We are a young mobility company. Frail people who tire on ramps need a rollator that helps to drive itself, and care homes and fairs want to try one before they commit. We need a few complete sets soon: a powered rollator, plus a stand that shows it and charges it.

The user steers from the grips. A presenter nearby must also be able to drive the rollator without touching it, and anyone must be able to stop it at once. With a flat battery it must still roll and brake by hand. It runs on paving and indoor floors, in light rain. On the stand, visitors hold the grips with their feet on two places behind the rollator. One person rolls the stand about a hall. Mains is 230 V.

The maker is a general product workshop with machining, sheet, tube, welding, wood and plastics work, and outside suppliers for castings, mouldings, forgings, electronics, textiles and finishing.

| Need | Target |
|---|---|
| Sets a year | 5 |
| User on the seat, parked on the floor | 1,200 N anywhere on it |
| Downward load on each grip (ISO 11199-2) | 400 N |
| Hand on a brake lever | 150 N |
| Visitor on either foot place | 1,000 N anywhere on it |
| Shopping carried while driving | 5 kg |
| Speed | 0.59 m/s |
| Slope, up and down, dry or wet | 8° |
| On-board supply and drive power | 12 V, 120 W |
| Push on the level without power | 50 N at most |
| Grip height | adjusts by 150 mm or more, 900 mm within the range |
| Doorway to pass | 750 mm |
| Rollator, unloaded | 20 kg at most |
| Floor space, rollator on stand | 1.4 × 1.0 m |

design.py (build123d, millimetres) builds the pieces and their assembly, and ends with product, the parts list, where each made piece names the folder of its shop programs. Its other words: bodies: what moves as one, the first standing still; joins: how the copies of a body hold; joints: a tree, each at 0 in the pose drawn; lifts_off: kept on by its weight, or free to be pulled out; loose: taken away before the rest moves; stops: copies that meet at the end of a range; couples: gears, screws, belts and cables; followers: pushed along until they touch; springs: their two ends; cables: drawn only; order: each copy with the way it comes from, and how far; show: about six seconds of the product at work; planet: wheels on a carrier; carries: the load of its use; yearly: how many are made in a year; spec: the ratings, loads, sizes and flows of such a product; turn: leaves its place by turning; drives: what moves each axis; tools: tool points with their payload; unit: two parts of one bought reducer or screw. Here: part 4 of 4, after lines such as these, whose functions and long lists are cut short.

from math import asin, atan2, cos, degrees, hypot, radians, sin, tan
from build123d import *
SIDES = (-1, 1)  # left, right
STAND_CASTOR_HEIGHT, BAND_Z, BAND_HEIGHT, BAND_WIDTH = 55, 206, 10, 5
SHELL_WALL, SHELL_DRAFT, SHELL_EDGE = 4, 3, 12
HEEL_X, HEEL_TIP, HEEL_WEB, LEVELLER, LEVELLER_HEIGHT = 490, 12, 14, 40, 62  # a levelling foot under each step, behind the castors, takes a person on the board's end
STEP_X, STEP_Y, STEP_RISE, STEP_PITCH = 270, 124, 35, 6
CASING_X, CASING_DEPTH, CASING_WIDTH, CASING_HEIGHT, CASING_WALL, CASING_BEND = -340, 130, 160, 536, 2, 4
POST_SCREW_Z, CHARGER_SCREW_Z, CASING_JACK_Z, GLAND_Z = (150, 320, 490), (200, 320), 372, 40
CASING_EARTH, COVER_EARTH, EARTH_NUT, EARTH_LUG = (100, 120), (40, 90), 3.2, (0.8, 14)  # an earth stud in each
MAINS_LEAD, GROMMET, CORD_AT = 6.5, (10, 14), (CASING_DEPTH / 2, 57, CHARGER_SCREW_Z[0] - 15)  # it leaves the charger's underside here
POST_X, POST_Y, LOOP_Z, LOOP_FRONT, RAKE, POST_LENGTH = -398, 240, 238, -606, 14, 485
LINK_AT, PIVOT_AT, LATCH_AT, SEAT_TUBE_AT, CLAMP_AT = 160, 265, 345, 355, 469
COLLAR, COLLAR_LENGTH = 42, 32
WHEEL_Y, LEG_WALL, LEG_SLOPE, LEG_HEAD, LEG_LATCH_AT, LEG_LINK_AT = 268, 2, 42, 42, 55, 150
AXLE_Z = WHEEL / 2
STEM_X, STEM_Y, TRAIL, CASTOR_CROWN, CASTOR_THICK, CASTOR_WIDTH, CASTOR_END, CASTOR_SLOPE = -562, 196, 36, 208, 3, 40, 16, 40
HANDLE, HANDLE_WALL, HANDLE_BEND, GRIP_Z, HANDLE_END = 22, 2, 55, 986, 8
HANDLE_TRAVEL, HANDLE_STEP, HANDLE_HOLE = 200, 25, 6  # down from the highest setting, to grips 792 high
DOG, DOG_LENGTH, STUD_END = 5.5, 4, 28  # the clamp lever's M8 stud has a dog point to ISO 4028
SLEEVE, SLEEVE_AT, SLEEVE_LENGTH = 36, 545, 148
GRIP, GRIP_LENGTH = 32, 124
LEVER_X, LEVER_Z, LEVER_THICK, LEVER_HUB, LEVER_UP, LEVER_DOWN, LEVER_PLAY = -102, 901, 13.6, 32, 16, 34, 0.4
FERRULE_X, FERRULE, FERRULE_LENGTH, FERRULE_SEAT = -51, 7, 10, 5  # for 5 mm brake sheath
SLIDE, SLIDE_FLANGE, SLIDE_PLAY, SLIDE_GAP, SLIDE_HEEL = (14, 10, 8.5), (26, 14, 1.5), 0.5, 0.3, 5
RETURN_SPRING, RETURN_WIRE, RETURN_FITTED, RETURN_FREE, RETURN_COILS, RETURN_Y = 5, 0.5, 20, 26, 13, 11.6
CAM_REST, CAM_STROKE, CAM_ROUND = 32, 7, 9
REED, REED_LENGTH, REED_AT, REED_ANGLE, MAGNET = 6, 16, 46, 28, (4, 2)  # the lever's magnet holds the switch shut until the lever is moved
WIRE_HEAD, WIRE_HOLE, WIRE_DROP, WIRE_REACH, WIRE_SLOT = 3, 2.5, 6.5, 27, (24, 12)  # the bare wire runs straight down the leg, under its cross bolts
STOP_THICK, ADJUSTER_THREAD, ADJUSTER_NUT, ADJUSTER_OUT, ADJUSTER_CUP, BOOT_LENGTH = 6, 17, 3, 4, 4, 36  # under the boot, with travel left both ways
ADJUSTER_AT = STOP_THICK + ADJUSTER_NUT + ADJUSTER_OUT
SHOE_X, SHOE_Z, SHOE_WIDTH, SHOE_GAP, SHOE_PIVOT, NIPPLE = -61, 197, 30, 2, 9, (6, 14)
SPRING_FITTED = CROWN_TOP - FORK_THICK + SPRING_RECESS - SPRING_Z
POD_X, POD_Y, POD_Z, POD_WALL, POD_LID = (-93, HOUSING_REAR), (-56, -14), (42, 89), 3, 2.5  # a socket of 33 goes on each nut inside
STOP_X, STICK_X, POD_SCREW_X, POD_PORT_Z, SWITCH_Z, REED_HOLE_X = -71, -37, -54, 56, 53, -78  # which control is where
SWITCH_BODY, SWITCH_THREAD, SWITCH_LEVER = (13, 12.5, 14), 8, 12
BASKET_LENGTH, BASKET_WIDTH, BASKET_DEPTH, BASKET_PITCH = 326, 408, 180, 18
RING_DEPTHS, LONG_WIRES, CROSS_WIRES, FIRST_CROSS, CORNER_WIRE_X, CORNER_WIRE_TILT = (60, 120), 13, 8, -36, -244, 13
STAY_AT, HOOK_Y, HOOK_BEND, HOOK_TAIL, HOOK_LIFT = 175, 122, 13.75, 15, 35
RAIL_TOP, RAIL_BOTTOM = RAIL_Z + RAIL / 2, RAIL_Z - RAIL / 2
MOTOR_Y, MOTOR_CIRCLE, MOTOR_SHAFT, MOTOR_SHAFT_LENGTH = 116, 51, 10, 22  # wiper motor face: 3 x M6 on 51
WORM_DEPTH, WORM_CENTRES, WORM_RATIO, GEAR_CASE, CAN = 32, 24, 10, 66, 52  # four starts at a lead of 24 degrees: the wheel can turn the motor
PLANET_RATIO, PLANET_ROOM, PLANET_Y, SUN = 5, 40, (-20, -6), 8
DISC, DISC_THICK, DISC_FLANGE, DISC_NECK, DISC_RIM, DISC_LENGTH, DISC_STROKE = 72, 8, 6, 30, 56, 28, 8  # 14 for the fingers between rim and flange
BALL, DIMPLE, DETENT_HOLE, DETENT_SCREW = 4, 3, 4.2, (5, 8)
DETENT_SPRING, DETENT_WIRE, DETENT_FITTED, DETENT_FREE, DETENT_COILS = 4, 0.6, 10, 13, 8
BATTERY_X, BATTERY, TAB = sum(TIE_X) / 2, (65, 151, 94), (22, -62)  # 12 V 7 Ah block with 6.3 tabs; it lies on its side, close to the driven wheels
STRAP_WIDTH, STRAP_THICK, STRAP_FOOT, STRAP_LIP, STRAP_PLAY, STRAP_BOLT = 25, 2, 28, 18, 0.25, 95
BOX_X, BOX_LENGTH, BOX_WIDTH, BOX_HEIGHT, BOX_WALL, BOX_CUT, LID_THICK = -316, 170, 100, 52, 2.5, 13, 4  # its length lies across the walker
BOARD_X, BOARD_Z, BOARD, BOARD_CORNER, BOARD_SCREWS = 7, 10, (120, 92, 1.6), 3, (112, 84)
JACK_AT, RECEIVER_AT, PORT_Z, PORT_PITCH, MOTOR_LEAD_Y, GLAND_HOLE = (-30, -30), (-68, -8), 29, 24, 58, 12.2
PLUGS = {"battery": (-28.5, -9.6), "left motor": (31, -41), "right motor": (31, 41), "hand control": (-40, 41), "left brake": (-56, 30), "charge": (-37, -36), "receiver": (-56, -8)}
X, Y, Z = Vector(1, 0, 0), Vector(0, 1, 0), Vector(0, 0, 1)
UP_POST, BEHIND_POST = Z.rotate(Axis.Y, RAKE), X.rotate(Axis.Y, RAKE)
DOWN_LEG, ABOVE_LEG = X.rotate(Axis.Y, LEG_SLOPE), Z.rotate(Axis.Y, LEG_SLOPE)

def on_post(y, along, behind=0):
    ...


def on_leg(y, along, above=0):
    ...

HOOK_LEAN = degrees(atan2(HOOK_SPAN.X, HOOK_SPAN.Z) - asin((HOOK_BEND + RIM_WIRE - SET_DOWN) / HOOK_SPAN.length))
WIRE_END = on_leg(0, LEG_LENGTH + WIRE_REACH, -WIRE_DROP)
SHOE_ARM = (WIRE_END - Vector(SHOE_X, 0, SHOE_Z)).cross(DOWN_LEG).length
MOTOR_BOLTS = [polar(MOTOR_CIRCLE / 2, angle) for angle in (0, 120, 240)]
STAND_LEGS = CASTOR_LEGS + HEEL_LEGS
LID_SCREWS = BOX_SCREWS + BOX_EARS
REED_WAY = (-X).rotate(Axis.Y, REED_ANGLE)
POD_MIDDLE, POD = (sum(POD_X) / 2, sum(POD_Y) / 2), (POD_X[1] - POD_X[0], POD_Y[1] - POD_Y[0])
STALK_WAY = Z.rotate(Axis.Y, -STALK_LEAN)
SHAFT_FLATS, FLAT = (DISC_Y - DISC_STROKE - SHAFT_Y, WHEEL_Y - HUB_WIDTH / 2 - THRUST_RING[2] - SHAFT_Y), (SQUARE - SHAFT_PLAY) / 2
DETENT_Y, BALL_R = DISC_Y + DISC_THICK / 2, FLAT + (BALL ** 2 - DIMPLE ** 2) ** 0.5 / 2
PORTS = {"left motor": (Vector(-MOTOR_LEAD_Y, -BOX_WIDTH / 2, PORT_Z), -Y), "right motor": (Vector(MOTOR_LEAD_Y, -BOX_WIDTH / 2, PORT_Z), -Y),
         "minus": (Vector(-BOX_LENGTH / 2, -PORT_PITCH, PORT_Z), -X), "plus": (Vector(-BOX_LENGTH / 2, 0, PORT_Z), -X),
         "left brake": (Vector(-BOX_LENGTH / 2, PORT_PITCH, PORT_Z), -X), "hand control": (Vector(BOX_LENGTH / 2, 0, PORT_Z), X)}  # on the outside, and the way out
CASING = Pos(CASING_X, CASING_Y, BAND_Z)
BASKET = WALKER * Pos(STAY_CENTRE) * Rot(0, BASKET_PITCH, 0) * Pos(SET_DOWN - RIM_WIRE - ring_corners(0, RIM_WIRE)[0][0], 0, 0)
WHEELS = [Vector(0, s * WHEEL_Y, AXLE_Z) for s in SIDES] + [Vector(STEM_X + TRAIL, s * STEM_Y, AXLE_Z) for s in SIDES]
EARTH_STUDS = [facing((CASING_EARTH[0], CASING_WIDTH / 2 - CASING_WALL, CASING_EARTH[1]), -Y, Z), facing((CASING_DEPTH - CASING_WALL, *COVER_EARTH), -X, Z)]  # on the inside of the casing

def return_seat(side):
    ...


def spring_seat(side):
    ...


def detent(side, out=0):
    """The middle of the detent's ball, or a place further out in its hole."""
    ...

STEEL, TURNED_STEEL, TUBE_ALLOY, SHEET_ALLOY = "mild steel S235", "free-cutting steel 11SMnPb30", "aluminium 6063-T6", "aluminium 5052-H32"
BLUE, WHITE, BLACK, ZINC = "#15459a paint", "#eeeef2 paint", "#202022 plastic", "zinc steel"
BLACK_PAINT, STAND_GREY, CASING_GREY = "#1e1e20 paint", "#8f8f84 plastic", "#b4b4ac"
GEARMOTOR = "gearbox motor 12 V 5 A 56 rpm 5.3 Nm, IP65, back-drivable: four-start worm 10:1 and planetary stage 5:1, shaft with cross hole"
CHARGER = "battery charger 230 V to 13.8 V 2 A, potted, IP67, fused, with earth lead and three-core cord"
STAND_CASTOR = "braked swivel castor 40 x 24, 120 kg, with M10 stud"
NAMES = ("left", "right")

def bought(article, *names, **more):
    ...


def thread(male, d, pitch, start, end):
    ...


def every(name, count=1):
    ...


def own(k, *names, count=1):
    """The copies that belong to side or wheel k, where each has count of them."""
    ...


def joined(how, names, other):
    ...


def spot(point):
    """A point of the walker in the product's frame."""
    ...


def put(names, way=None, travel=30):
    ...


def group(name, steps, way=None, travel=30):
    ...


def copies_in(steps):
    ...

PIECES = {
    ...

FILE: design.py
    **bought("ISO7380 M6x40", "Cup screw", "Link screw", "Strut screw"), **bought("ISO7380 M6x50", "Latch pin"), **bought("ISO7380 M6x55", "Nose screw"),
    **bought("ISO10642 M6x30", "Seat screw"), **bought("ISO4026 M5x8", "Detent screw"), **bought("BALL 4", "Detent ball"), **bought("ISO2338 8x12", "Drive pin"),
    **bought("heavy spring pin 4 x 20 to ISO 8752", "Cross pin", material="spring steel", finish="blackened steel"),
    **bought("TAPPING 2.9x9.5", "Hanger screw", "Board screw", "Pod screw"), **bought("TAPPING 3.5x9.5", "Cap screw", "Cover screw"),
    **bought("TAPPING 3.5x13", "Box screw", "Lid screw"), **bought("TAPPING 3.9x13", "Deck screw"), **bought("TAPPING 4.8x13", "Tray screw", "Post screw"),
    **bought("TAPPING 3.5x16", "Pan screw", "Band screw"),
    **bought("ISO10511 M4", "Housing nut", "Mirror nut", "Earth lock nut"), **bought("ISO7040 M5", "Lever nut", "Strap nut"),
    **bought("ISO7040 M6", "Step nut", "Seat nut", "Cup nut", "Link nut", "Latch nut", "Shoe nut", "Fork nut", "Strut nut"),
    **bought("ISO7040 M8", "Sole nut", "Front axle nut"), **bought("ISO7040 M12", "Stem nut"), **bought("ISO4032 M4", "Earth nut"), **bought("ISO4035 M10", "Levelling nut"),
    **bought("ISO4035 M8x1", "Socket nut"), **bought("ISO4035 M6x0.75", "Switch nut"), **bought("ISO4035 M12x1.5", "Gland nut", "Lead gland nut"), **bought("ISO4035 M16x1", "Pod nut"),
    **bought("ISO7089 M8", "Sole washer"), **bought("ISO7089 M6", "Fork shim", "Strut washer"), **bought("MAGNET 4x2", "Lever magnet"),
    **bought("BEARING 608", "Wheel bearing outer", "Wheel bearing inner"), **bought("BEARING 6001", "Stem bearing outer", "Stem bearing inner", "Hub bearing outer", "Hub bearing inner"),
    **bought("flanged ball bearing F6802-2RS", "Shaft bearing outer", "Shaft bearing inner", material="bearing steel 100Cr6", finish="steel"),
    **bought("flanged ball bearing F6901-2RS", "Fork bearing outer", "Fork bearing inner", material="bearing steel 100Cr6", finish="steel"),
    **bought("GLAND M12", "Mains gland", "Lead gland"), **bought("JACK 5.5x2.1", "Charging socket"),
    **bought("solid tyre 200 x 42", "Tyre", material="rubber", finish="#d8d0a2 rubber", grams=380),
    **bought("handle grip for 22 tube", "Grip", material="rubber", finish="#2b2b2d rubber", grams=55),
    **bought("clip-on foam pad 36 x 22, slit", "Sleeve", material="foam", finish="#2b2b2d rubber", grams=15),
    **bought("tube plug 19", "Stiffener plug", material="TPE", finish=BLACK), **bought("cable boot for 25 tube", "Leg boot", material="rubber", finish="black rubber"),
    **bought("tube plug 25 x 25", "Tie plug", material="TPE", finish=BLACK), **bought("tube plug 40 x 40", "Rail plug", material="TPE", finish="#eeeef2 plastic"),
    **bought("rubber mounting bush 10 x 20", "Arm bush", material="rubber", finish="black rubber"),
    **bought("sealing cap for a 5.5 socket", "Socket cap", material="rubber", finish="black rubber"),
    **bought("endless EPDM sealing cord 2 mm", "Lid seal", material="rubber EPDM", finish="black rubber"),
    **bought("acoustic vent membrane 12 mm on a self-adhesive polyester carrier, IP67", "Vent membrane", material="PET", finish="white plastic"),
    **bought("self-adhesive U seal of closed-cell EPDM foam for 2 mm sheet", "Edge seal", material="foam", finish="black rubber"),
    **bought("crimped ring lug M4", "Earth lug", material="brass C360", finish="nickel"),
    **bought("levelling foot M10, base 40, 300 kg", "Levelling foot", material=STEEL, finish="blackened steel", grams=60, threads=[thread(True, 10, 1.5, (0, 0, 16), (0, 0, LEVELLER_HEIGHT))]),
    **bought("dome cap 34", "Stem cap", material="TPE", finish=BLACK),
    **bought("clamping lever M8 x 21, steel stud with dog point", "Clamp lever", material="zinc", finish="#38383a paint", grams=70, threads=[thread(True, 8, 1.25, (0, 0, HANDLE / 2), (0, 0, STUD_END))]),
    **bought("brake cable adjuster M6", "Cable adjuster", material="brass C360", finish="nickel", threads=[thread(True, 6, 1, (0, 0, 0), (0, 0, -ADJUSTER_THREAD))]),
    **bought("ISO4035 M6", "Adjuster nut"), **bought("ferrule for 5 mm brake sheath", "Ferrule", material="brass C360", finish="nickel"),
    **bought("swaged head of the brake wire, 3 x 3", "Wire head", material="brass C360", finish="brass"),
    **bought("screw nipple 6 x 14 for brake wire", "Wire nipple", material="brass C360", finish="brass"),
    **bought("bicycle mirror 118 with stalk", "Mirror stalk", material=STEEL, finish="chrome", grams=60),
    **bought("bicycle mirror 118 with stalk", "Mirror head", material="ABS", finish="#55565a plastic", grams=45),
    **bought("bicycle mirror 118 with stalk", "Mirror glass", material="glass", finish="chrome", grams=45),
    **bought(STAND_CASTOR, "Stand castor", material=STEEL, finish="blackened steel", grams=140, threads=[thread(True, 10, 1.5, (0, 0, 55), (0, 0, 70))]),
    **bought(STAND_CASTOR, "Stand castor wheel", material="PA6", finish=BLACK, grams=35),
    **bought(GEARMOTOR, "Left gear case", material="aluminium A380", finish="aluminium", grams=430, threads=[thread(False, 6, 1, (x, 0, z), (x, 14, z)) for x, z in MOTOR_BOLTS]),
    **bought(GEARMOTOR, "Right gear case", material="aluminium A380", finish="aluminium", grams=430, threads=[thread(False, 6, 1, (x, 0, z), (x, -14, z)) for x, z in MOTOR_BOLTS]),
    **bought(GEARMOTOR, "Motor can", material=STEEL, finish=BLACK_PAINT, grams=400),
    **bought(GEARMOTOR, "Armature", material=STEEL, finish="copper", grams=380),
    **bought(GEARMOTOR, "Worm wheel", material="phosphor bronze", finish="bronze", grams=100),
    **bought(GEARMOTOR, "Planet carrier", material=STEEL, finish="steel", grams=130),
    **bought("sealed lead battery 12 V 7 Ah", "Battery", material="ABS", finish="#2c2c30 plastic", grams=2200),
    **bought("sealed blade fuse holder with fuse 15 A", "Fuse holder", material="PA6", finish=BLACK, grams=15),
    **bought("radio receiver 2.4 GHz 5 V", "Receiver", material="ABS", finish=BLACK, grams=10),
    **bought("reed switch 6 x 16, normally open, 30 V 0.5 A", "Brake switch", material="PA6", finish=BLACK, grams=2),
    **bought("sealed thumb joystick 16 mm, two axes, spring centred, 5 V, bush with a flat", "Thumb stick", material="PA6", finish=BLACK, grams=15, threads=[thread(True, 16, 1, (0, 0, 0), (0, 0, -12))]),
    **bought("latching stop button 16 mm 24 V 3 A, bush with a flat", "Stop button", material="PC", finish="#b8281e plastic", grams=20, threads=[thread(True, 16, 1, (0, 0, 0), (0, 0, -12))]),
    **bought("sealed locking toggle switch, two poles, on-off-on, 28 V 5 A", "Main switch", material="brass C360", finish="nickel", grams=8,
             threads=[thread(True, 6, 0.75, (0, 0, 0), (0, 0, SWITCH_THREAD))]),
    **bought(CHARGER, "Charger", material=TUBE_ALLOY, finish="aluminium", grams=400, threads=[thread(False, 4, 0.7, (s * 60, 0, 0), (s * 60, 0, 8)) for s in SIDES]),
    **bought(CHARGER, "Cord grommet", material="rubber", finish="black rubber"),
    **bought("loaf in a bag", "Loaf", material="foam", finish="#e6dacb plastic", grams=500, prop=True),
    **bought("bag of sugar", "Bag", material="card", finish="#4f68cc plastic", grams=1000, prop=True),
    **bought("packet of biscuits", "Packet", material="card", finish="#d4614e plastic", grams=250, prop=True),
}

FORKS, GEAR_CASES, HOUSINGS = ["Left fork-1", "Right fork-1"], ["Left gear case-1", "Right gear case-1"], ["Brake housing-1", "Control housing-1"]
OUT = [Y * s for s in SIDES]
BASKET_UP, STEP_UP = Z.rotate(Axis.Y, BASKET_PITCH), Z.rotate(Axis.Y, -STEP_PITCH)
HOOK_UP, SHOPPING = Z.rotate(Axis.Y, HOOK_LEAN), ["Loaf-1", "Bag-1", "Packet-1"]
MESH = every("Cross wire", CROSS_WIRES) + ["Corner wire-1"] + every("Long wire", LONG_WIRES)


def earth_steps(k, inward):
    return [put(own(k, "Earth screw"), -inward), *[put(own(k, name), inward, 20) for name in ("Earth nut", "Earth lug", "Earth lock nut")]]


STAND_STEPS = [
    *group("stand frame", [put("Stand rail-1"), put(every("Stand tie", 2), Y), put("Stand rail-2", Y), put(every("Stand leg", 6), -Z), put(every("Foot", 6), -Z), put(every("Strap anchor", 2), -Z),
                           put("Casing drop-1", -Z), put("Casing arm-1", Y), put("Casing post-1", Y)]),
    put("Deck board-1", Z), put(every("Deck screw", 6), -Z, 40), put("Hood-1", Z, 130),
    *[step for k in (0, 1) for step in group(NAMES[k] + " step bracket", [put(own(k, "Sole plate")), put(own(k, "Step bracket"), Z)], Z)],
    put(every("Sole bolt", 8), Z, 40), put(every("Sole washer", 8), -Z), put(every("Sole nut", 8), -Z),
    put(every("Step board", 2), STEP_UP), put(every("Step screw", 4), STEP_UP), put(every("Step nut", 4), -STEP_UP, 15),
    put("Casing-1", Z, CASING_HEIGHT), put(every("Post screw", 3), -Y),
    put("Casing window-1", X, 130), put("Charging socket-1", -X, 20), put("Socket nut-1", X, 20), put("Socket cap-1", -X, 20), *earth_steps(0, -Y),
    put(["Charger-1", "Cord grommet-1"], X, 130), put(every("Charger screw", 2), Y),
    *group("lower shell", [put("Pan-1"), put("Band-1", Z), *[step for k, out in enumerate(OUT) for step in (
        put(own(k, "Batten"), -out), put(own(k, "Pan screw", count=2) + own(k, "Band screw", count=3), out.rotate(Axis.X, -SIDES[k] * SHELL_DRAFT)))]], -Z, 170),
    *[put(own(k, "Stand castor", "Stand castor wheel"), -Z) for k in range(4)],
    put("Heel-1", -Z), put(every("Heel bolt", 2), -Z),
    *[step for k in (0, 1) for step in group(NAMES[k] + " levelling foot", [put(own(k, "Levelling foot")), put(own(k, "Levelling nut"), Z)], -Z)],
    put("Casing cap-1", Z), put("Casing floor-1", -Z), put(every("Cap screw", 4), Y, 12),
    *group("casing cover", [put("Casing cover-1"), *[put(own(k, "Edge seal"), out, 10) for k, out in enumerate(OUT)], put("Mains gland-1", X), put("Gland nut-1", -X), *earth_steps(1, -X)], X),
    put(every("Cover screw", 4), X),
]


def wheel_steps(k, centre, tyre, bearing):
    out, (inner, outer) = OUT[k], (own(2 * k + n, bearing + " outer", bearing + " inner") for n in (0, 1))
    return [put(own(k, centre)), put(own(tyre, "Tyre"), out, 50), put(inner, -out), put(own(k, centre + " spacer"), out), put(outer, out)]


def castor_steps(k):
    out = OUT[k]
    return [put(own(2 * k, "Stem bearing outer", "Stem bearing inner"), -Z), put(own(k, "Stem sleeve"), Z, 45), put(own(2 * k + 1, "Stem bearing outer", "Stem bearing inner"), Z),
            *group(NAMES[k] + " castor fork", [put(own(k, "Castor crown")), put(own(k, "Castor cheek", count=2), -Z), put(own(k, "Stem"), -Z, 80), put(own(2 * k, "Stem spacer"), Z, 75)], -Z, 75),
            put(own(2 * k + 1, "Stem spacer"), Z), put(own(k, "Stem nut"), Z), put(own(k, "Stem cap"), Z, 40),
            *group(NAMES[k] + " front wheel", [*wheel_steps(k, "Hub", k + 2, "Wheel bearing"), put(own(2 * k, "Wheel spacer"), -out), put(own(2 * k + 1, "Wheel spacer"), out)], -Z, 130),
            put(own(k, "Front axle"), out, 75), put(own(k, "Front axle nut"), -out)]


def leg_steps(k):
    """Shoe, wheel and axle are all fast in the fork before the leg goes on."""
    out, name = OUT[k], NAMES[k]
    shoe = [put(own(k, "Brake shoe")), put(own(k, "Shoe pivot"), -out, 60), put(own(k, "Wire nipple"), -out), put(own(k, "Shoe spring"), Z)]
    disc = [put(own(k, "Drive disc")), put(own(k, "Drive pin", count=3), out, 20)]
    rear = [*wheel_steps(k, "Drive hub", k, "Hub bearing"), put(own(k, "Drive spacer"), out), put(own(k, "Thrust ring"), -out), *group(name + " disc", disc, -out)]
    return [put(FORKS[k]), put(own(k, "Inner cheek"), -Z), put(own(k, "Rear leg"), Z), put(own(k, "Cable stop"), -DOWN_LEG),
            *group(name + " adjuster", [put(own(k, "Cable adjuster")), put(own(k, "Adjuster nut"), DOWN_LEG)], -DOWN_LEG), put(own(k, "Leg boot"), -DOWN_LEG, 45),
            put(own(k, "Shaft bearing outer", "Shaft bearing inner"), -out),
            {"group": name + " shoe", "steps": shoe}, {"put": [f"@{name} shoe"], "path": [[0, 0, -3], [-80, 0, 0]]},
            put(own(k, "Shoe bolt"), out, 105), put(own(k, "Shoe nut"), -out),
            {"group": name + " rear wheel", "steps": rear}, {"put": [f"@{name} rear wheel"], "path": [list(-out), [130, 0, 0]]},
            put(own(k, "Fork bearing outer", "Fork bearing inner"), out), put(own(k, "Drive shaft"), -out, 100), put(own(k, "Axle washer"), out), put(own(k, "Axle bolt"), out),
            put(own(k, "Detent ball"), X), put(own(k, "Detent spring"), X), put(own(k, "Detent screw"), X)]


def drive_steps(k):
    out = OUT[k]
    arm = [put(own(k, "Torque arm")), put(own(k, "Arm bush"), out)]
    unit = [put([GEAR_CASES[k], *own(k, "Motor can", "Armature", "Worm wheel", "Planet carrier")]), *group(NAMES[k] + " arm", arm, out), put(own(k, "Motor screw", count=3), out)]
    return [{"group": NAMES[k] + " drive", "steps": unit}, {"put": [f"@{NAMES[k]} drive"], "path": [list(out * -24), [0, 0, -100]]}, put(own(k, "Cross pin"), X)]


POD_STEPS = [
    put(["Stop button-1", "Thumb stick-1"], Z, 35), put(every("Pod nut", 2), -Z, 50), {"put": ["Main switch-1"], "path": [[-SWITCH_THREAD - SWITCH_LEVER - 1, 0, 0], [0, 0, -40]]}, put("Switch nut-1", X, 20),
    put("Lead gland-7", -X, 12), {"put": ["Lead gland nut-7"], "path": [[5.2, 0, 0], [0, 0, -40]]}, put("Pod lid-1", -Z, 15), put(every("Pod screw", 2), -Z, 15),
]


def handle_steps(k):
    out = OUT[k]
    pin = [put(own(k, "Cam pin")), put(own(2 * k, "Cam roller"), out), put(own(2 * k + 1, "Cam roller"), -out)]
    brake = [put(HOUSINGS[k]), put(own(k, "Brake switch"), REED_WAY, 20), put(own(k, "Ferrule"), -X, 15),
             *group(NAMES[k] + " lever", [put(own(k, "Brake lever")), put(own(k, "Lever magnet"), REED_WAY, 10)], X, 90),
             {"put": own(k, "Return spring"), "path": [[CAM_STROKE - RETURN_FITTED - SLIDE_PLAY, 0, 0], list(out * 20)]},
             put(own(2 * k, "Cam slide"), out), *group(NAMES[k] + " cam pin", pin, -out, 45), put(own(2 * k + 1, "Cam slide"), -out),
             {"put": own(k, "Wire head"), "path": [[90, 0, 0], list(out * 20)]}, put(own(k, "Lever screw"), out, 45), put(own(k, "Lever nut"), -out)]
    mirror = [put("Mirror clamp-1", -UP_POST, 410), put("Mirror screw-1", -BEHIND_POST), put("Mirror nut-1", BEHIND_POST, 12),
              put(["Mirror stalk-1", "Mirror head-1", "Mirror glass-1"], STALK_WAY.rotate(Axis.Y, RAKE))]
    sign = [*group("sign", [put("Sign-1"), put("Sign hanger-1", -Y)], Y), put("Hanger screw-1", Y)]
    return [put(own(k, "Handle tube")), *(mirror if k else []), put(own(k, "Sleeve"), -BEHIND_POST, SLEEVE), *group(NAMES[k] + " brake", brake, X, 190),
            put(own(k, "Housing screw"), out), put(own(k, "Housing nut"), -out), put(own(k, "Grip"), X, 135), *(POD_STEPS if k else sign)]


FRAME_STEPS = [
    put("Main tube-1"), put("Cross tube-1", UP_POST, 250),
    *group("seat tube", [put("Seat tube-1"), put("Seat bearer-1", -Y, 170), put("Seat bearer-2", Y, 170)], UP_POST, 165),
    put(every("Doubler", 2), -BEHIND_POST), put(every("Stiffener", 2), -BEHIND_POST), put(every("Collar", 2), UP_POST, 40), put(every("Latch lug", 2), BEHIND_POST),
    put(every("Gusset", 2), X), put(every("Castor socket", 2), Z, 50), *[put(own(k, "Pivot stud"), out) for k, out in enumerate(OUT)],
]
CONTROL_STEPS = [
    put("Control box-1"), put("Vent membrane-1", Z), put("Controller board-1", Z, 55), put(every("Board screw", 4), Z, 55), put("Receiver-1", Z, 55),
    *[step for k, (_, way) in enumerate(PORTS.values()) for step in (
        put(own(k, "Lead gland"), way.rotate(Axis.Z, 90), 12), {"put": own(k, "Lead gland nut"), "path": [list(way.rotate(Axis.Z, 90) * -8), [0, 0, 40]]})],
    put("Lid seal-1", Z), *group("control lid", [put("Control lid-1"), put("Charging socket-2", Z), put("Socket nut-2", -Z), put("Socket cap-2", Z)], Z, 40),
    put(every("Lid screw", len(LID_SCREWS)), Z),
]
TRAY_STEPS = [
    put("Tray-1"), put("Battery-1", Z), put("Battery strap-1", Z, 80), put(every("Strap screw", 2), Z), put(every("Strap nut", 2), -Z), put("Fuse holder-1", Z),
    *group("controller", CONTROL_STEPS, Z, 80), put(every("Box screw", 4), -Z),
]
SUBFRAME_STEPS = [
    *group("white frame", [put("Front bar-1"), put(every("Rail", 2), Z, 45), *[put(own(k, "Torque peg"), OUT[k], 60) for k in (0, 1)], put("Spine-1", -X), put("Nose bar-1", -X),
                           put(every("Bar sleeve", 2), Z, 45), put(every("Tie", 2), Z), put("Rear beam-1", Z), put("End plate-1", -Y), put("End plate-2", Y)]),
    *[put(own(k, "Tie plug", count=2) + own(k + 4, "Rail plug"), OUT[k], 14) for k in (0, 1)], put(["Rail plug-1", "Rail plug-3"], -X, 14), put(["Rail plug-2", "Rail plug-4"], X, 14),
    put("Nose strut-1", Z), put(own(1, "Strut washer", count=2), Z), put(every("Nose screw", 2), Z, 60), put(own(1, "Strut nut", count=2), -Z),
    *[step for k, out in enumerate(OUT) for step in (put(own(k, "Fork screw", count=2), -out), put(own(k, "Fork shim", count=2), out))],
]
BASKET_STEPS = [
    put("Lower ring-1"), put("Upper ring-1", BASKET_UP), put("Basket rim-1", BASKET_UP), put(MESH[:CROSS_WIRES + 1], BASKET_UP, 190),
    put(MESH[CROSS_WIRES + 1:], BASKET_UP, 190), put("Basket rest-1", -BASKET_UP), put("Basket stay-1", X), put(every("Basket hook", 2), X), put(SHOPPING, BASKET_UP, 200),
]
WALKER_STEPS = [
    *group("main frame", FRAME_STEPS), put(every("Stiffener plug", 2), UP_POST, 15), *castor_steps(0), *castor_steps(1),
    put("Stick cup-1", Z), put("Cup screw-1", Z, 110), put("Cup nut-1", -Z, 15),
    *group("subframe", SUBFRAME_STEPS, X, 100), put(every("Strut screw", 2), -X, 45), put(every("Strut washer", 2), X, 15), put(every("Strut nut", 2), X, 15),
    *[step for k, out in enumerate(OUT) for step in (
        put(own(k, "Fold link", "Fold latch"), out, 45), put(own(2 * k, "Link screw") + own(k, "Latch screw"), out, 45),
        put(own(2 * k, "Link nut", "Latch nut"), -out, 15), *group(NAMES[k] + " leg", leg_steps(k), out, 110),
        put(own(k, "Pivot washer"), out), put(own(k, "Pivot screw"), out), put(own(2 * k + 1, "Link screw") + own(k, "Latch pin"), out, 55),
        put(own(2 * k + 1, "Link nut", "Latch nut"), -out, 25), put(own(k, "Fork nut", count=2), out, 12))],
    *drive_steps(0), *drive_steps(1), *group("tray", TRAY_STEPS, -Z, 110), put(every("Tray screw", 4), -Z),
    put("Seat-1", Z), put(every("Seat screw", 4), Z, 35), *[{"put": own(k, "Seat nut", count=2), "path": [[0, 0, -20], [150 * s, 0, 0]]} for k, s in enumerate(SIDES)],
    {"group": "basket", "steps": BASKET_STEPS}, {"put": ["@basket"], "path": [list(HOOK_UP * HOOK_LIFT), [-400, 0, 0]]},
    *[step for k in (0, 1) for step in group(NAMES[k] + " handle", handle_steps(k), UP_POST, 180)], *[put(own(k, "Clamp lever"), OUT[k], 20) for k in (0, 1)],
]


def side_bodies(k):
    name = NAMES[k]
    mirror = ["Mirror clamp-1", "Mirror screw-1", "Mirror nut-1", "Mirror stalk-1", "Mirror head-1", "Mirror glass-1"]
    extras = mirror + copies_in(POD_STEPS) if k else ["Sign-1", "Sign hanger-1", "Hanger screw-1"]
    return {
        f"{name} wheel": own(k, "Drive shaft", "Cross pin", "Planet carrier", "Shaft bearing inner", "Fork bearing inner", "Thrust ring", "Drive hub spacer", "Drive spacer", "Axle washer", "Axle bolt")
        + own(k, "Hub bearing inner", count=2),
        f"{name} clutch": own(k, "Drive disc", "Detent spring", "Detent screw") + own(k, "Drive pin", count=3),
        f"{name} detent": own(k, "Detent ball"),
        f"{name} freewheel": own(k, "Drive hub", "Tyre") + own(k, "Hub bearing outer", count=2),
        f"{name} worm wheel": own(k, "Worm wheel"),
        f"{name} armature": own(k, "Armature"),
        f"{name} castor": own(k, "Castor crown", "Stem", "Stem sleeve", "Stem nut", "Front axle", "Front axle nut", "Hub spacer")
        + own(k, "Castor cheek", "Stem spacer", "Stem bearing inner", "Wheel spacer", "Wheel bearing inner", count=2),
        f"{name} front wheel": own(k, "Hub") + own(k + 2, "Tyre") + own(k, "Wheel bearing outer", count=2),
        f"{name} handle": [HOUSINGS[k], *own(k, "Handle tube", "Grip", "Housing screw", "Housing nut", "Lever screw", "Lever nut", "Ferrule", "Brake switch", "Return spring"), *extras],
        f"{name} sleeve": own(k, "Sleeve"),
        f"{name} clamp": own(k, "Clamp lever"),
        f"{name} lever": own(k, "Brake lever", "Lever magnet"),
        f"{name} cam pin": own(k, "Cam pin", "Wire head") + own(k, "Cam slide", count=2),
        f"{name} rollers": own(k, "Cam roller", count=2),
        f"{name} shoe": own(k, "Brake shoe", "Wire nipple"),
    }


MOVING = {"basket": copies_in(BASKET_STEPS), **side_bodies(0), **side_bodies(1)}
SHOE_TURN = degrees(1 / SHOE_ARM)  # degrees for each mm of wire

def side_joints(k):
    name, s = NAMES[k], SIDES[k]

    def joint(what, kind, on, at, axis, **more):
        return {"name": f"{name} {what}", "type": kind, "on": on, "moves": f"{name} {what}", "at": spot(at), "axis": list(axis), **more}

    pivot = Vector(LEVER_X, s * POST_Y, LEVER_Z)
    return [
        joint("wheel", "hinge", "chassis", WHEELS[k], Y),
        joint("clutch", "slide", f"{name} wheel", (0, s * DETENT_Y, AXLE_Z), -OUT[k], range=[0, DISC_STROKE], holds_by=own(k, "Detent ball", "Drive shaft")),
        joint("detent", "slide", f"{name} clutch", detent(s), X, range=[0, FLAT + BALL / 2 - BALL_R]),
        joint("freewheel", "hinge", f"{name} wheel", WHEELS[k], Y, after={f"{name} clutch": DISC_STROKE}),
        joint("worm wheel", "hinge", "chassis", (0, s * (MOTOR_Y - WORM_DEPTH), AXLE_Z), Y),
        joint("armature", "hinge", "chassis", (-CAN, s * (MOTOR_Y - WORM_DEPTH), AXLE_Z - WORM_CENTRES), X),
        joint("castor", "hinge", "chassis", (STEM_X, s * STEM_Y, LOOP_Z), Z),
        joint("front wheel", "hinge", f"{name} castor", WHEELS[k + 2], Y),
        joint("clamp", "screw", "chassis", on_post(s * (POST_Y + COLLAR / 2), CLAMP_AT), OUT[k], pitch=1.25, range=[0, 2880], comes_out=True),
        # it locks at nine heights, and pulls right out above the highest
        joint("handle", "slide", "chassis", on_post(s * POST_Y, CLAMP_AT), UP_POST, range=[-HANDLE_TRAVEL, 0], after={f"{name} clamp": 1440},
              comes_out=True, holds_by=own(k, "Clamp lever", "Handle tube")),
        joint("sleeve", "slide", f"{name} handle", on_post(s * POST_Y, SLEEVE_AT), -BEHIND_POST, range=[0, SLEEVE], loose=True),
        joint("lever", "hinge", f"{name} handle", pivot, -Y, range=[-LEVER_DOWN, LEVER_UP], holds_by=[*own(2 * k, "Cam roller"), *own(k, "Brake lever")]),
        joint("cam pin", "slide", f"{name} handle", pivot - X * CAM_REST, X, range=[0, CAM_STROKE]),
        joint("rollers", "hinge", f"{name} cam pin", pivot - X * CAM_REST, Y),
        joint("shoe", "hinge", "chassis", (SHOE_X, s * WHEEL_Y, SHOE_Z), -Y, range=[0, CAM_STROKE * SHOE_TURN]),
    ]


def side_joins(k):
    def pair(a, b, how):
        return [f"{a}-{k + 1}", b if "-" in b else f"{b}-{k + 1}", how]

    return [
        # MIG welds
        *joined("weld", own(k, "Doubler", "Collar", "Latch lug", "Gusset", "Pivot stud"), "Main tube-1"), pair("Stiffener", "Doubler", "weld"), pair("Castor socket", "Gusset", "weld"),
        pair("Seat bearer", "Seat tube-1", "weld"), *joined("weld", own(k, "Rear leg", "Inner cheek"), FORKS[k]), pair("Cable stop", "Rear leg", "weld"),
        pair("Step bracket", "Sole plate", "weld"), [f"Stand leg-{k + 5}", "Stand tie-2", "weld"],
        *joined("weld", every("Stand tie", 2) + [f"Stand leg-{k + 1}", f"Stand leg-{k + 3}", f"Strap anchor-{k + 1}"], f"Stand rail-{k + 1}"),
        *joined("weld", own(k, "Castor cheek", count=2), f"Castor crown-{k + 1}"),
        # TIG welds
        *joined("weld", ["Front bar-1", *every("Tie", 2), "Rear beam-1", *own(k, "Torque peg")], f"Rail-{k + 1}"), pair("End plate", "Rear beam-1", "weld"),
        pair("Bar sleeve", "Nose bar-1", "weld"),
        pair("Basket hook", "Basket stay-1", "weld"),
        pair("Stiffener plug", "Stiffener", "press"), pair("Leg boot", "Rear leg", "press"), pair("Stem cap", "Castor socket", "press"),
        *joined("press", own(k, "Rail plug", count=2), f"Rail-{k + 1}"), [f"Rail plug-{k + 5}", "Nose bar-1", "press"],
        *joined("press", [f"Tie plug-{k + 1}", f"Tie plug-{k + 3}"], f"Tie-{k + 1}"),
        *joined("press", own(k, "Stem bearing outer", count=2), f"Castor socket-{k + 1}"), pair("Shaft bearing outer", "Inner cheek", "press"), pair("Fork bearing outer", FORKS[k], "press"),
        *joined("press", own(k, "Tyre") + own(k, "Hub bearing outer", count=2), f"Drive hub-{k + 1}"), *joined("press", own(k + 2, "Tyre") + own(k, "Wheel bearing outer", count=2), f"Hub-{k + 1}"),
        *joined("press", own(k, "Drive pin", count=3), f"Drive disc-{k + 1}"), pair("Cross pin", "Drive shaft", "press"), pair("Cross pin", "Planet carrier", "press"),
        pair("Arm bush", "Torque arm", "press"), pair("Arm bush", "Torque peg", "press"),
        pair("Socket cap", "Charging socket", "press"), pair("Edge seal", "Casing cover-1", "glue"),
        pair("Grip", "Handle tube", "press"), [HOUSINGS[k], f"Handle tube-{k + 1}", "clamp"],
        *joined("press", own(k, "Cam slide", count=2), f"Cam pin-{k + 1}"), pair("Lever magnet", "Brake lever", "glue"), pair("Brake switch", HOUSINGS[k], "glue"),
    ]


JOINS = [
    *side_joins(0), *side_joins(1),
    *[[*own(k, "Foot", "Stand leg"), "weld"] for k in range(len(STAND_LEGS))],
    *joined("weld", ["Cross tube-1", "Seat tube-1"], "Main tube-1"),
    ["Casing drop-1", "Stand rail-2", "weld"], *joined("weld", ["Casing drop-1", "Casing post-1"], "Casing arm-1"),
    ["Spine-1", "Front bar-1", "weld"], ["Nose bar-1", "Spine-1", "weld"], ["Casing window-1", "Casing-1", "glue"], ["Vent membrane-1", "Control box-1", "glue"],
    *joined("weld", MESH + ["Basket stay-1"], "Basket rim-1"), *joined("weld", [f"Long wire-{n}" for n in (1, 2, LONG_WIRES - 1, LONG_WIRES)], "Basket rest-1"),
    *[join for ring in ("Upper ring-1", "Lower ring-1") for join in joined("weld", ["Cross wire-4", "Long wire-3", "Long wire-11"], ring)],
    *[[load, f"Long wire-{middle + n}", "rests"] for load, middle in zip(SHOPPING, (7, 9, 3)) for n in (-1, 0, 1)],
    ["Mirror clamp-1", "Handle tube-2", "clamp"], ["Mirror stalk-1", "Mirror clamp-1", "glue"],
    ["Sign-1", "Sign hanger-1", "glue"], ["Fuse holder-1", "Battery strap-1", "glue"], ["Receiver-1", "Control box-1", "glue"],  # by adhesive pads
]


def cable(diameter, colour, *points):
    """Points are (body, place on the walker, direction)."""
    return {"d": diameter, "finish": f"{colour} rubber", "through": [[body, spot(at), list(Vector(way).normalized())] for body, at, way in points]}


def on_chassis(*points):
    return [("chassis", at, way) for at, way in points]


def on_handle(k, *points):
    """Places count from the lever's pivot."""
    return [(f"{NAMES[k]} handle", Vector(LEVER_X, SIDES[k] * POST_Y, LEVER_Z) + Vector(at), way) for at, way in points]


def in_box(*points):
    """Places and directions in the control box's own frame."""
    return on_chassis(*[(Vector(BOX_X, 0, RAIL_BOTTOM) + Vector(at).rotate(Axis.Z, 90), Vector(way).rotate(Axis.Z, 90)) for at, way in points])


def plug(name, dx=0, dy=0, rise=6):
    """Up from a plug on the board."""
    x, y = PLUGS[name]
    return in_box(*[((BOARD_X + x + dx, y + dy, BOARD_Z + BOARD[2] + z), Z) for z in (0, rise)])


def port(name, aside=0):
    """Out through a gland of the box; where two leads share one, its insert has a hole for each."""
    at, way = PORTS[name]
    return in_box(*[(at + way * out + Z.cross(way) * aside, way) for out in (-9, 23)])


def reed_end(k):
    return on_handle(k, *[(REED_WAY * (REED_AT + REED_LENGTH + out), REED_WAY) for out in (0, 3)])


def down_post(side):
    """From above the cross tube, down the inner side of a post and over the rail."""
    return on_chassis((on_post(side * (POST_Y - 18), PIVOT_AT, 16), -UP_POST), (on_post(side * (POST_Y - 21), LINK_AT, 15), -UP_POST),
                      (on_post(side * (POST_Y - 15), 90, 12), -UP_POST), ((-375, side * 205, 200), (0.2, -0.4 * side, -1)))


def backward(points):
    return [(body, at, -Vector(way)) for body, at, way in reversed(points)]


def sheath_loop(k, aside=0):
    s = SIDES[k]
    y = s * (WHEEL_Y + aside)
    return [(f"{NAMES[k]} handle", (-245, y, 892), (-1, s * 0.2, -0.2)), (f"{NAMES[k]} handle", (-395, y, 848), (-1, 0, -0.45)),
            *on_chassis(((-498, y, 720), (-0.1, 0, -1)), ((-464, y, 612), (1, 0, -1.2)))]


def brake_cables(k):
    """The sheath runs from the ferrule to the adjuster on the leg's head; the wire goes on bare, straight down to the shoe."""
    name, s = NAMES[k], SIDES[k]
    cup = -LEG_HEAD - ADJUSTER_AT - ADJUSTER_CUP
    sheath = [*on_handle(k, ((FERRULE_X - 1.5, 0, 0), -X), ((FERRULE_X - FERRULE_LENGTH - 2, 0, 0), -X)), *sheath_loop(k),
              *on_chassis(*[(on_leg(s * WHEEL_Y, at, -WIRE_DROP), DOWN_LEG) for at in (-LEG_HEAD - BOOT_LENGTH - 4, cup)])]
    pin, nipple = (f"{name} cam pin", (LEVER_X - CAM_REST, s * POST_Y, LEVER_Z), -X), (f"{name} shoe", WIRE_END + Y * s * WHEEL_Y, DOWN_LEG)
    return [cable(5, "black", *sheath), cable(1.5, "grey", pin, *sheath, *on_chassis((on_leg(s * WHEEL_Y, -LEG_HEAD + 12, -WIRE_DROP), DOWN_LEG)), nipple)]


def motor_leads(k):
    name, s = NAMES[k] + " motor", SIDES[k]
    inside = lambda n: in_box(((0, -22 + 1.6 * n, 40), -X) if k == 0 else ((50 + 2 * n, 5, 40), (0.4, -1, 0)))
    return [cable(2.8, colour, *plug(name, 2.5 * n, rise=12), *inside(n), *port(name, 1.6 * n),
                  *on_chassis(((-80, s * 56 + 1.6 * n, AXLE_Z - 2), X), ((-36, s * 34, AXLE_Z - 3 + 1.6 * n), X), ((-15, s * (MOTOR_Y - 62), AXLE_Z - 3 + 1.6 * n), Y * s)))
            for n, colour in ((1, "red"), (-1, "black"))]


TABS = [Vector(BATTERY_X + TAB[1], -BATTERY[2] / 2 - 6, RAIL_BOTTOM + BATTERY[0] / 2 + s * TAB[0]) for s in SIDES]  # minus, plus
FUSE_Z = RAIL_BOTTOM + BATTERY[0] + STRAP_THICK + 8
POD_LINE, STOP_TAGS, SWITCH_TAGS = POD_MIDDLE[1], POD_Z[1] - 28, POD_X[1] - POD_WALL - SWITCH_BODY[2]
CASING_LUG, COVER_LUG = ((stud * Pos(EARTH_LUG[1], 0, EARTH_NUT + 2)).position for stud in EARTH_STUDS)


def casing_lead(diameter, colour, *points):
    return {"d": diameter, "finish": f"{colour} rubber", "through": [["stand", list((CASING * Pos(at)).position), list(Vector(way).normalized())] for at, way in points]}


# Supply rails
#   230 V mains, 0.3 A: the pale three-core lead from a plug with a 30 mA RCD, sheathed all the way through the gland into the potted, fused charger.
#     Its earth goes on, 0.75 mm2, to a stud in the casing and one in the cover; the casing's three post screws bond the stand's frame.
#   13.8 V, 2 A: charger to the casing's capped socket, and from the capped socket on the control lid to J6, its 3 A fuse F1 and the battery, with the main switch off.
#   12 V battery, 8 A at most by the current limit, 2.5 mm2: plus tab, 15 A fuse, J1, relay K1, bridges; minus straight to J1.
#   12 V control, 0.2 A, 0.14 mm2: 1 A fuse F2, J5, the eight-core lead up the right post, main switch (walk, off, radio), and back to the regulator.
#   5 V, 0.1 A: regulator U1, for the microcontroller, the current amplifiers, the tilt sensor U5 and the thumb stick (J5).
#   5 V for the receiver (J4): through the main switch's second pole, at "radio" only. At "walk" the receiver is dead, and the toggle must be lifted to move.
# Left motor: MOSFET bridge Q11, Q12, Q21, Q22, shunt R6 with amplifier U3, 5 A resettable fuse F3, plug J2, 1.5 mm2.
# Right motor: Q31, Q32, Q41, Q42, R7 with U4, F4, J3, 1.5 mm2.
# Stop loop, 0.1 A: main switch, stop button, right brake switch (J5), left brake switch (J8, its lead tied to the sheath), coil of K1, Q1,
#   break contact of the charging socket (J6). So the stop button, either lever pulled or parked, and the charger's plug each cut both drives.
# The microcontroller reads the loop and the bridges' rail. After any break it drives again only once stick and radio have been at rest.
#   At "walk" the stick drives while it is held; otherwise the bridges are open and the walker rolls. At "radio" the stick is ignored, and the lower
#   switches brake the motors when the signal is lost or the loop breaks.
#   A motor has 0.5 ohm, idles at 0.7 A and gives 1.23 Nm for each ampere more, through gears of 76 %. In both modes it is limited to 2.3 A on the level:
#   39 N in all, and the front wheels lift from 57 N of hold-back on the grips. By the tilt sensor the limit rises 0.1 A a degree uphill, where the weight
#   takes up the thrust (51 N on a 1:12 ramp, 59 N at 8 degrees), and falls so downhill; past 12 degrees, by slope or by rearing, the drives stop.
#   Speed is held by back EMF. The buzzer warns at 11.5 V, and the drives stop at 10.8 V.
# The hand brakes are worked by wire, and park the walker. Without power it is pushed with about 35 N, as the gears run backward; with the discs drawn in, freely.
# Left out: the lead between the two sockets, the mains plug, the leads' own plugs and ties, the transmitter, the firmware,
#   and the deck's two straps with their eye bolts, which come off before the walker drives
CABLES = [
    *brake_cables(0), *brake_cables(1), *motor_leads(0), *motor_leads(1),
    cable(3.4, "red", *on_chassis((TABS[1], -Y), ((-198, -68, 134), (1, 0, 0.8)), ((-165, -48, FUSE_Z), (0.8, 1, 0)), ((BATTERY_X, -18, FUSE_Z), Y))),
    cable(3.4, "red", *on_chassis(((BATTERY_X, 18, FUSE_Z), Y), ((-175, 38, FUSE_Z), -X), ((-228, -25, FUSE_Z), (-0.6, -1, 0)), ((-288, -106, 134), (-0.8, -0.6, -0.4)),
                                  ((BOX_X, -122, 111), -Z)), *backward(port("plus")), *in_box(((-42, -3, 38), X)), *backward(plug("battery", dy=3.6, rise=12))),
    cable(3.4, "black", *on_chassis((TABS[0], -Y), ((-226, -98, 84), (-0.7, -1, 0.1)), ((-272, -122, 96), -X)), *backward(port("minus")),
          *in_box(((-42, -17, 38), X)), *backward(plug("battery", dy=-3.6, rise=12))),
    *[cable(1.6, colour, *in_box(((JACK_AT[0] + 2 * n, JACK_AT[1], BOX_HEIGHT + LID_THICK - 13), -Z)), *backward(plug("charge", 2.5 * n)))
      for n, colour in ((-1, "red"), (0, "black"), (1, "yellow"))],
    *[cable(1.2, colour, *in_box(((RECEIVER_AT[0] + 4, RECEIVER_AT[1] + 2.5 * n, BOX_WALL + 10), Z), ((-56, RECEIVER_AT[1] + 2.5 * n, 24), X)), *backward(plug("receiver", dy=2.5 * n, rise=4)))
      for n, colour in ((1, "black"), (0, "red"), (-1, "white"))],
    # hand control: eight cores, in a loop that lets the handle slide
    cable(4.5, "black", *on_handle(1, *[((x, POD_LINE, POD_PORT_Z), -X) for x in (STOP_X - 7.5, POD_X[0] - 24)]), ("right handle", (-300, POST_Y - 8, 880), (-0.8, 0.2, -1)),
          *on_chassis(((-342, POST_Y, 770), -Z), (on_post(POST_Y - 25, 450, -20), (0.5, 0, -1)), (on_post(POST_Y - 20, SEAT_TUBE_AT, 16), -UP_POST)), *down_post(1),
          *on_chassis(((BOX_X, 130, 119), (0, -0.5, -1))), *backward(port("hand control")), *in_box(((0, 26, 40), (-1, 0.4, 0))), *backward(plug("hand control", rise=8))),
    cable(1.2, "yellow", *on_handle(1, ((SWITCH_TAGS, POD_LINE, SWITCH_Z + 4), -X), ((STOP_X + 2, POD_LINE, STOP_TAGS), (-0.6, 0, 1)))),
    *[cable(1.2, colour, *on_handle(1, ((SWITCH_TAGS, POD_LINE + y, SWITCH_Z + z), -X), ((STOP_X - 7.5, POD_LINE + y / 2, POD_PORT_Z + z / 4), -X)))
      for y, z, colour in ((-2.4, 0, "red"), (-2.4, -4, "yellow"), (2.4, 0, "white"), (2.4, -4, "blue"))],
    cable(2.5, "black", *on_handle(1, ((STICK_X - 5, POD_LINE, POD_Z[1] - 20), (-1, 0, -0.8)), ((STOP_X + 7.5, POD_LINE, STOP_TAGS + 2), -X))),
    # brake switches: two cores each
    cable(2.5, "black", *reed_end(1), *on_handle(1, ((REED_HOLE_X + 4, 0, 44), (-0.5, -0.2, 1)), *[((REED_HOLE_X, y, POD_PORT_Z), -Y) for y in (POD_Y[1] + 1, POD_Y[1] - POD_WALL - 1)],
                                                 ((STOP_X - 3, POD_LINE + 3, STOP_TAGS), (1, -0.5, 1)))),
    cable(3, "black", *reed_end(0), ("left handle", (-200, -POST_Y - 16, 922), (-1, -0.5, -0.7)), *sheath_loop(0, -4.2),
          *on_chassis(((-392, -POST_Y + 16, 560), (1, 0.4, -0.6)), (on_post(-POST_Y + 18, PIVOT_AT + 28, 4), (0.7, 0, -1))), *down_post(-1),
          *on_chassis(((BOX_X - PORT_PITCH, -128, 117), (0, 0.5, -1))), *backward(port("left brake")), *backward(plug("left brake", rise=4))),
    casing_lead(MAINS_LEAD, "white", (CORD_AT, -Z), (Vector(CORD_AT) - Z * 20, -Z), ((CASING_DEPTH - 12, 0, GLAND_Z), X), ((CASING_DEPTH + 26, 0, GLAND_Z), X),
                ((230, 10, -100), (0.3, 0, -1)), ((360, 10, 3.5 - BAND_Z), X), ((850, -40, 3.5 - BAND_Z), (1, -0.4, 0)), ((1150, -330, 3.5 - BAND_Z), (1, -1, 0))),
    *[casing_lead(2, colour, ((CASING_DEPTH / 2, 57 + 2 * n, CHARGER_SCREW_Z[1] + 15), Z), ((13, 1.5 * n, CASING_JACK_Z), -X)) for n, colour in ((1, "red"), (-1, "black"))],
    casing_lead(2.4, "green", (Vector(CORD_AT) + X * 20, -Z), (CASING_LUG, -Z)),
    casing_lead(2.4, "green", (CASING_LUG, Z), ((110, 48, 160), (0.4, -1, 0)), ((116, 24, 132), -Z), (COVER_LUG, -Z)),
]

# What the deck leaves room for: mm back, and degrees about the left rear tyre. On the floor there is no end
RUN, VEER = 180, -5


def pose(run=0, veer=0, castors=0):
    """The wheels' angles that take the walker run mm back and turn it by veer."""
    roll = lambda distance: degrees(distance / AXLE_Z)
    return {"left wheel": roll(run), "right wheel": roll(run - 2 * WHEEL_Y * radians(veer)), "drive.turn": veer,
            **{f"{name} front wheel": -roll(hypot(run, STEM_X * radians(veer))) for name in NAMES}, **{f"{name} castor": castors for name in NAMES}}


def levers(angle):
    return {f"{name} lever": angle for name in NAMES}


product = {
    "name": "Powered rollator on its stand",
    "yearly": 5,
    "pieces": PIECES,
    "bodies": {"stand": copies_in(STAND_STEPS), "chassis": [name for name in copies_in(WALKER_STEPS) if not any(name in parts for parts in MOVING.values())], **MOVING},
    "joins": JOINS,
    # "drive" is no guide: the walker only rests on its tyres, which roll it and steer it
    "joints": [{"name": "drive", "type": "turn-slide", "on": "stand", "moves": "chassis", "at": spot((0, -WHEEL_Y, 0)), "axis": list(X), "about": list(Z),
                "range": {"slide": [0, RUN], "turn": [VEER, 0]}, "loose": True},
               # the hooks guide the basket for the length of their tails; above that it is free
               {"name": "basket", "type": "slide", "on": "chassis", "moves": "basket", "at": spot(on_post(0, PIVOT_AT)), "axis": list(HOOK_UP), "range": [0, HOOK_TAIL], "lifts_off": True},
               *side_joints(0), *side_joints(1)],
    "stops": [stop for k, name in enumerate(NAMES) for stop in (
        {"joint": f"{name} handle", "at": -HANDLE_TRAVEL, "between": [*own(k, "Handle tube"), *own(2 * k, "Link screw")]},
        *[{"joint": f"{name} lever", "at": at, "between": [*own(k, "Brake lever"), HOUSINGS[k]]} for at in (-LEVER_DOWN, LEVER_UP)],
        *[{"joint": f"{name} clutch", "at": at, "between": own(k, "Drive disc", other)} for at, other in ((0, "Drive hub"), (DISC_STROKE, "Drive shaft"))],
        {"joint": f"{name} shoe", "at": 0, "between": [f"Brake shoe-{k + 1}", FORKS[k]]})],
    "couples": [couple for k, name in enumerate(NAMES) for couple in (
        {"follows": f"{name} worm wheel", "drive": f"{name} wheel", "ratio": PLANET_RATIO, "between": own(k, "Worm wheel", "Planet carrier"), "unit": True},
        {"follows": f"{name} armature", "drive": f"{name} worm wheel", "ratio": WORM_RATIO, "between": own(k, "Armature", "Worm wheel"), "unit": True},
        {"follows": f"{name} shoe", "drive": f"{name} cam pin", "ratio": SHOE_TURN, "cable": True})]
    + [{"follows": "drive.slide", "drive": "left wheel", "ratio": radians(AXLE_Z), "between": ["Hood-1", "Tyre-1"], "friction": True, "planet": True}],
    "followers": [follower for k, name in enumerate(NAMES) for follower in (
        {"joint": f"{name} cam pin", "between": [*own(2 * k, "Cam roller"), *own(k, "Brake lever")], "toward": -1},
        {"joint": f"{name} detent", "between": own(k, "Detent ball", "Drive shaft"), "toward": -1})],
    "springs": [spring for k, (name, s) in enumerate(zip(NAMES, SIDES)) for spring in (
        {"copy": f"Shoe spring-{k + 1}", "from": [f"{name} shoe", spot(spring_seat(s))], "to": ["chassis", spot(spring_seat(s) + Z * SPRING_FITTED)]},
        {"copy": f"Detent spring-{k + 1}", "from": [f"{name} detent", spot(detent(s, BALL / 2))], "to": [f"{name} clutch", spot(detent(s, BALL / 2 + DETENT_FITTED))]},
        {"copy": f"Return spring-{k + 1}", "from": [f"{name} cam pin", spot(return_seat(s))], "to": [f"{name} handle", spot(return_seat(s) + X * RETURN_FITTED)]})],
    "drives": [{"joint": f"{name} wheel", "by": own(k, "Motor can", "Armature"), "rated": 5.3, "peak": 11.5, "speed": 336} for k, name in enumerate(NAMES)],
    "tools": [{"on": "Basket rim-1", "at": list((BASKET * Pos(-BASKET_LENGTH / 2.5, 0, -BASKET_DEPTH / 2)).position), "payload_kg": 5}],
    "carries": [{"on": ["Seat-1"], "newtons": 1200}, {"on": every("Step board", 2), "newtons": 1000}],
    "cables": CABLES,
    "order": [*STAND_STEPS, *group("walker", WALKER_STEPS, Z, 100)],
    "show": [{"move": pose(RUN / 2, 0, 80), "seconds": 0.7}, {"move": pose(RUN, 0, 170), "seconds": 0.7}, {"move": pose(RUN / 3, 0, 10), "seconds": 0.9},
             {"move": pose(RUN / 3, VEER, -80), "seconds": 1}, {"move": pose(RUN / 3, 0, 60), "seconds": 0.9}, {"move": pose(), "seconds": 0.6},
             {"move": levers(LEVER_UP), "seconds": 0.4}, {"move": levers(-LEVER_DOWN), "seconds": 0.6}, {"move": levers(0), "seconds": 0.4}],
    "spec": {"grams": 24700 + 27200 + 1750,  # estimates: the walker, its stand, the shopping
             "volts": 12, "watts": 120,
             # 800 N on the two grips, as ISO 11199-2 tries them; a hand on each lever; the motors' peak
             "loads": [*[{"on": f"Handle tube-{k + 1}", "newtons": 400, "way": list(-Z), "at": spot((HANDLE_END - GRIP_LENGTH / 2, s * POST_Y, GRIP_Z))} for k, s in enumerate(SIDES)],
                       *[{"joint": f"{name} lever", "newtons": 150} for name in NAMES], *[{"joint": f"{name} wheel", "newton_metres": 11.5} for name in NAMES]]},
}
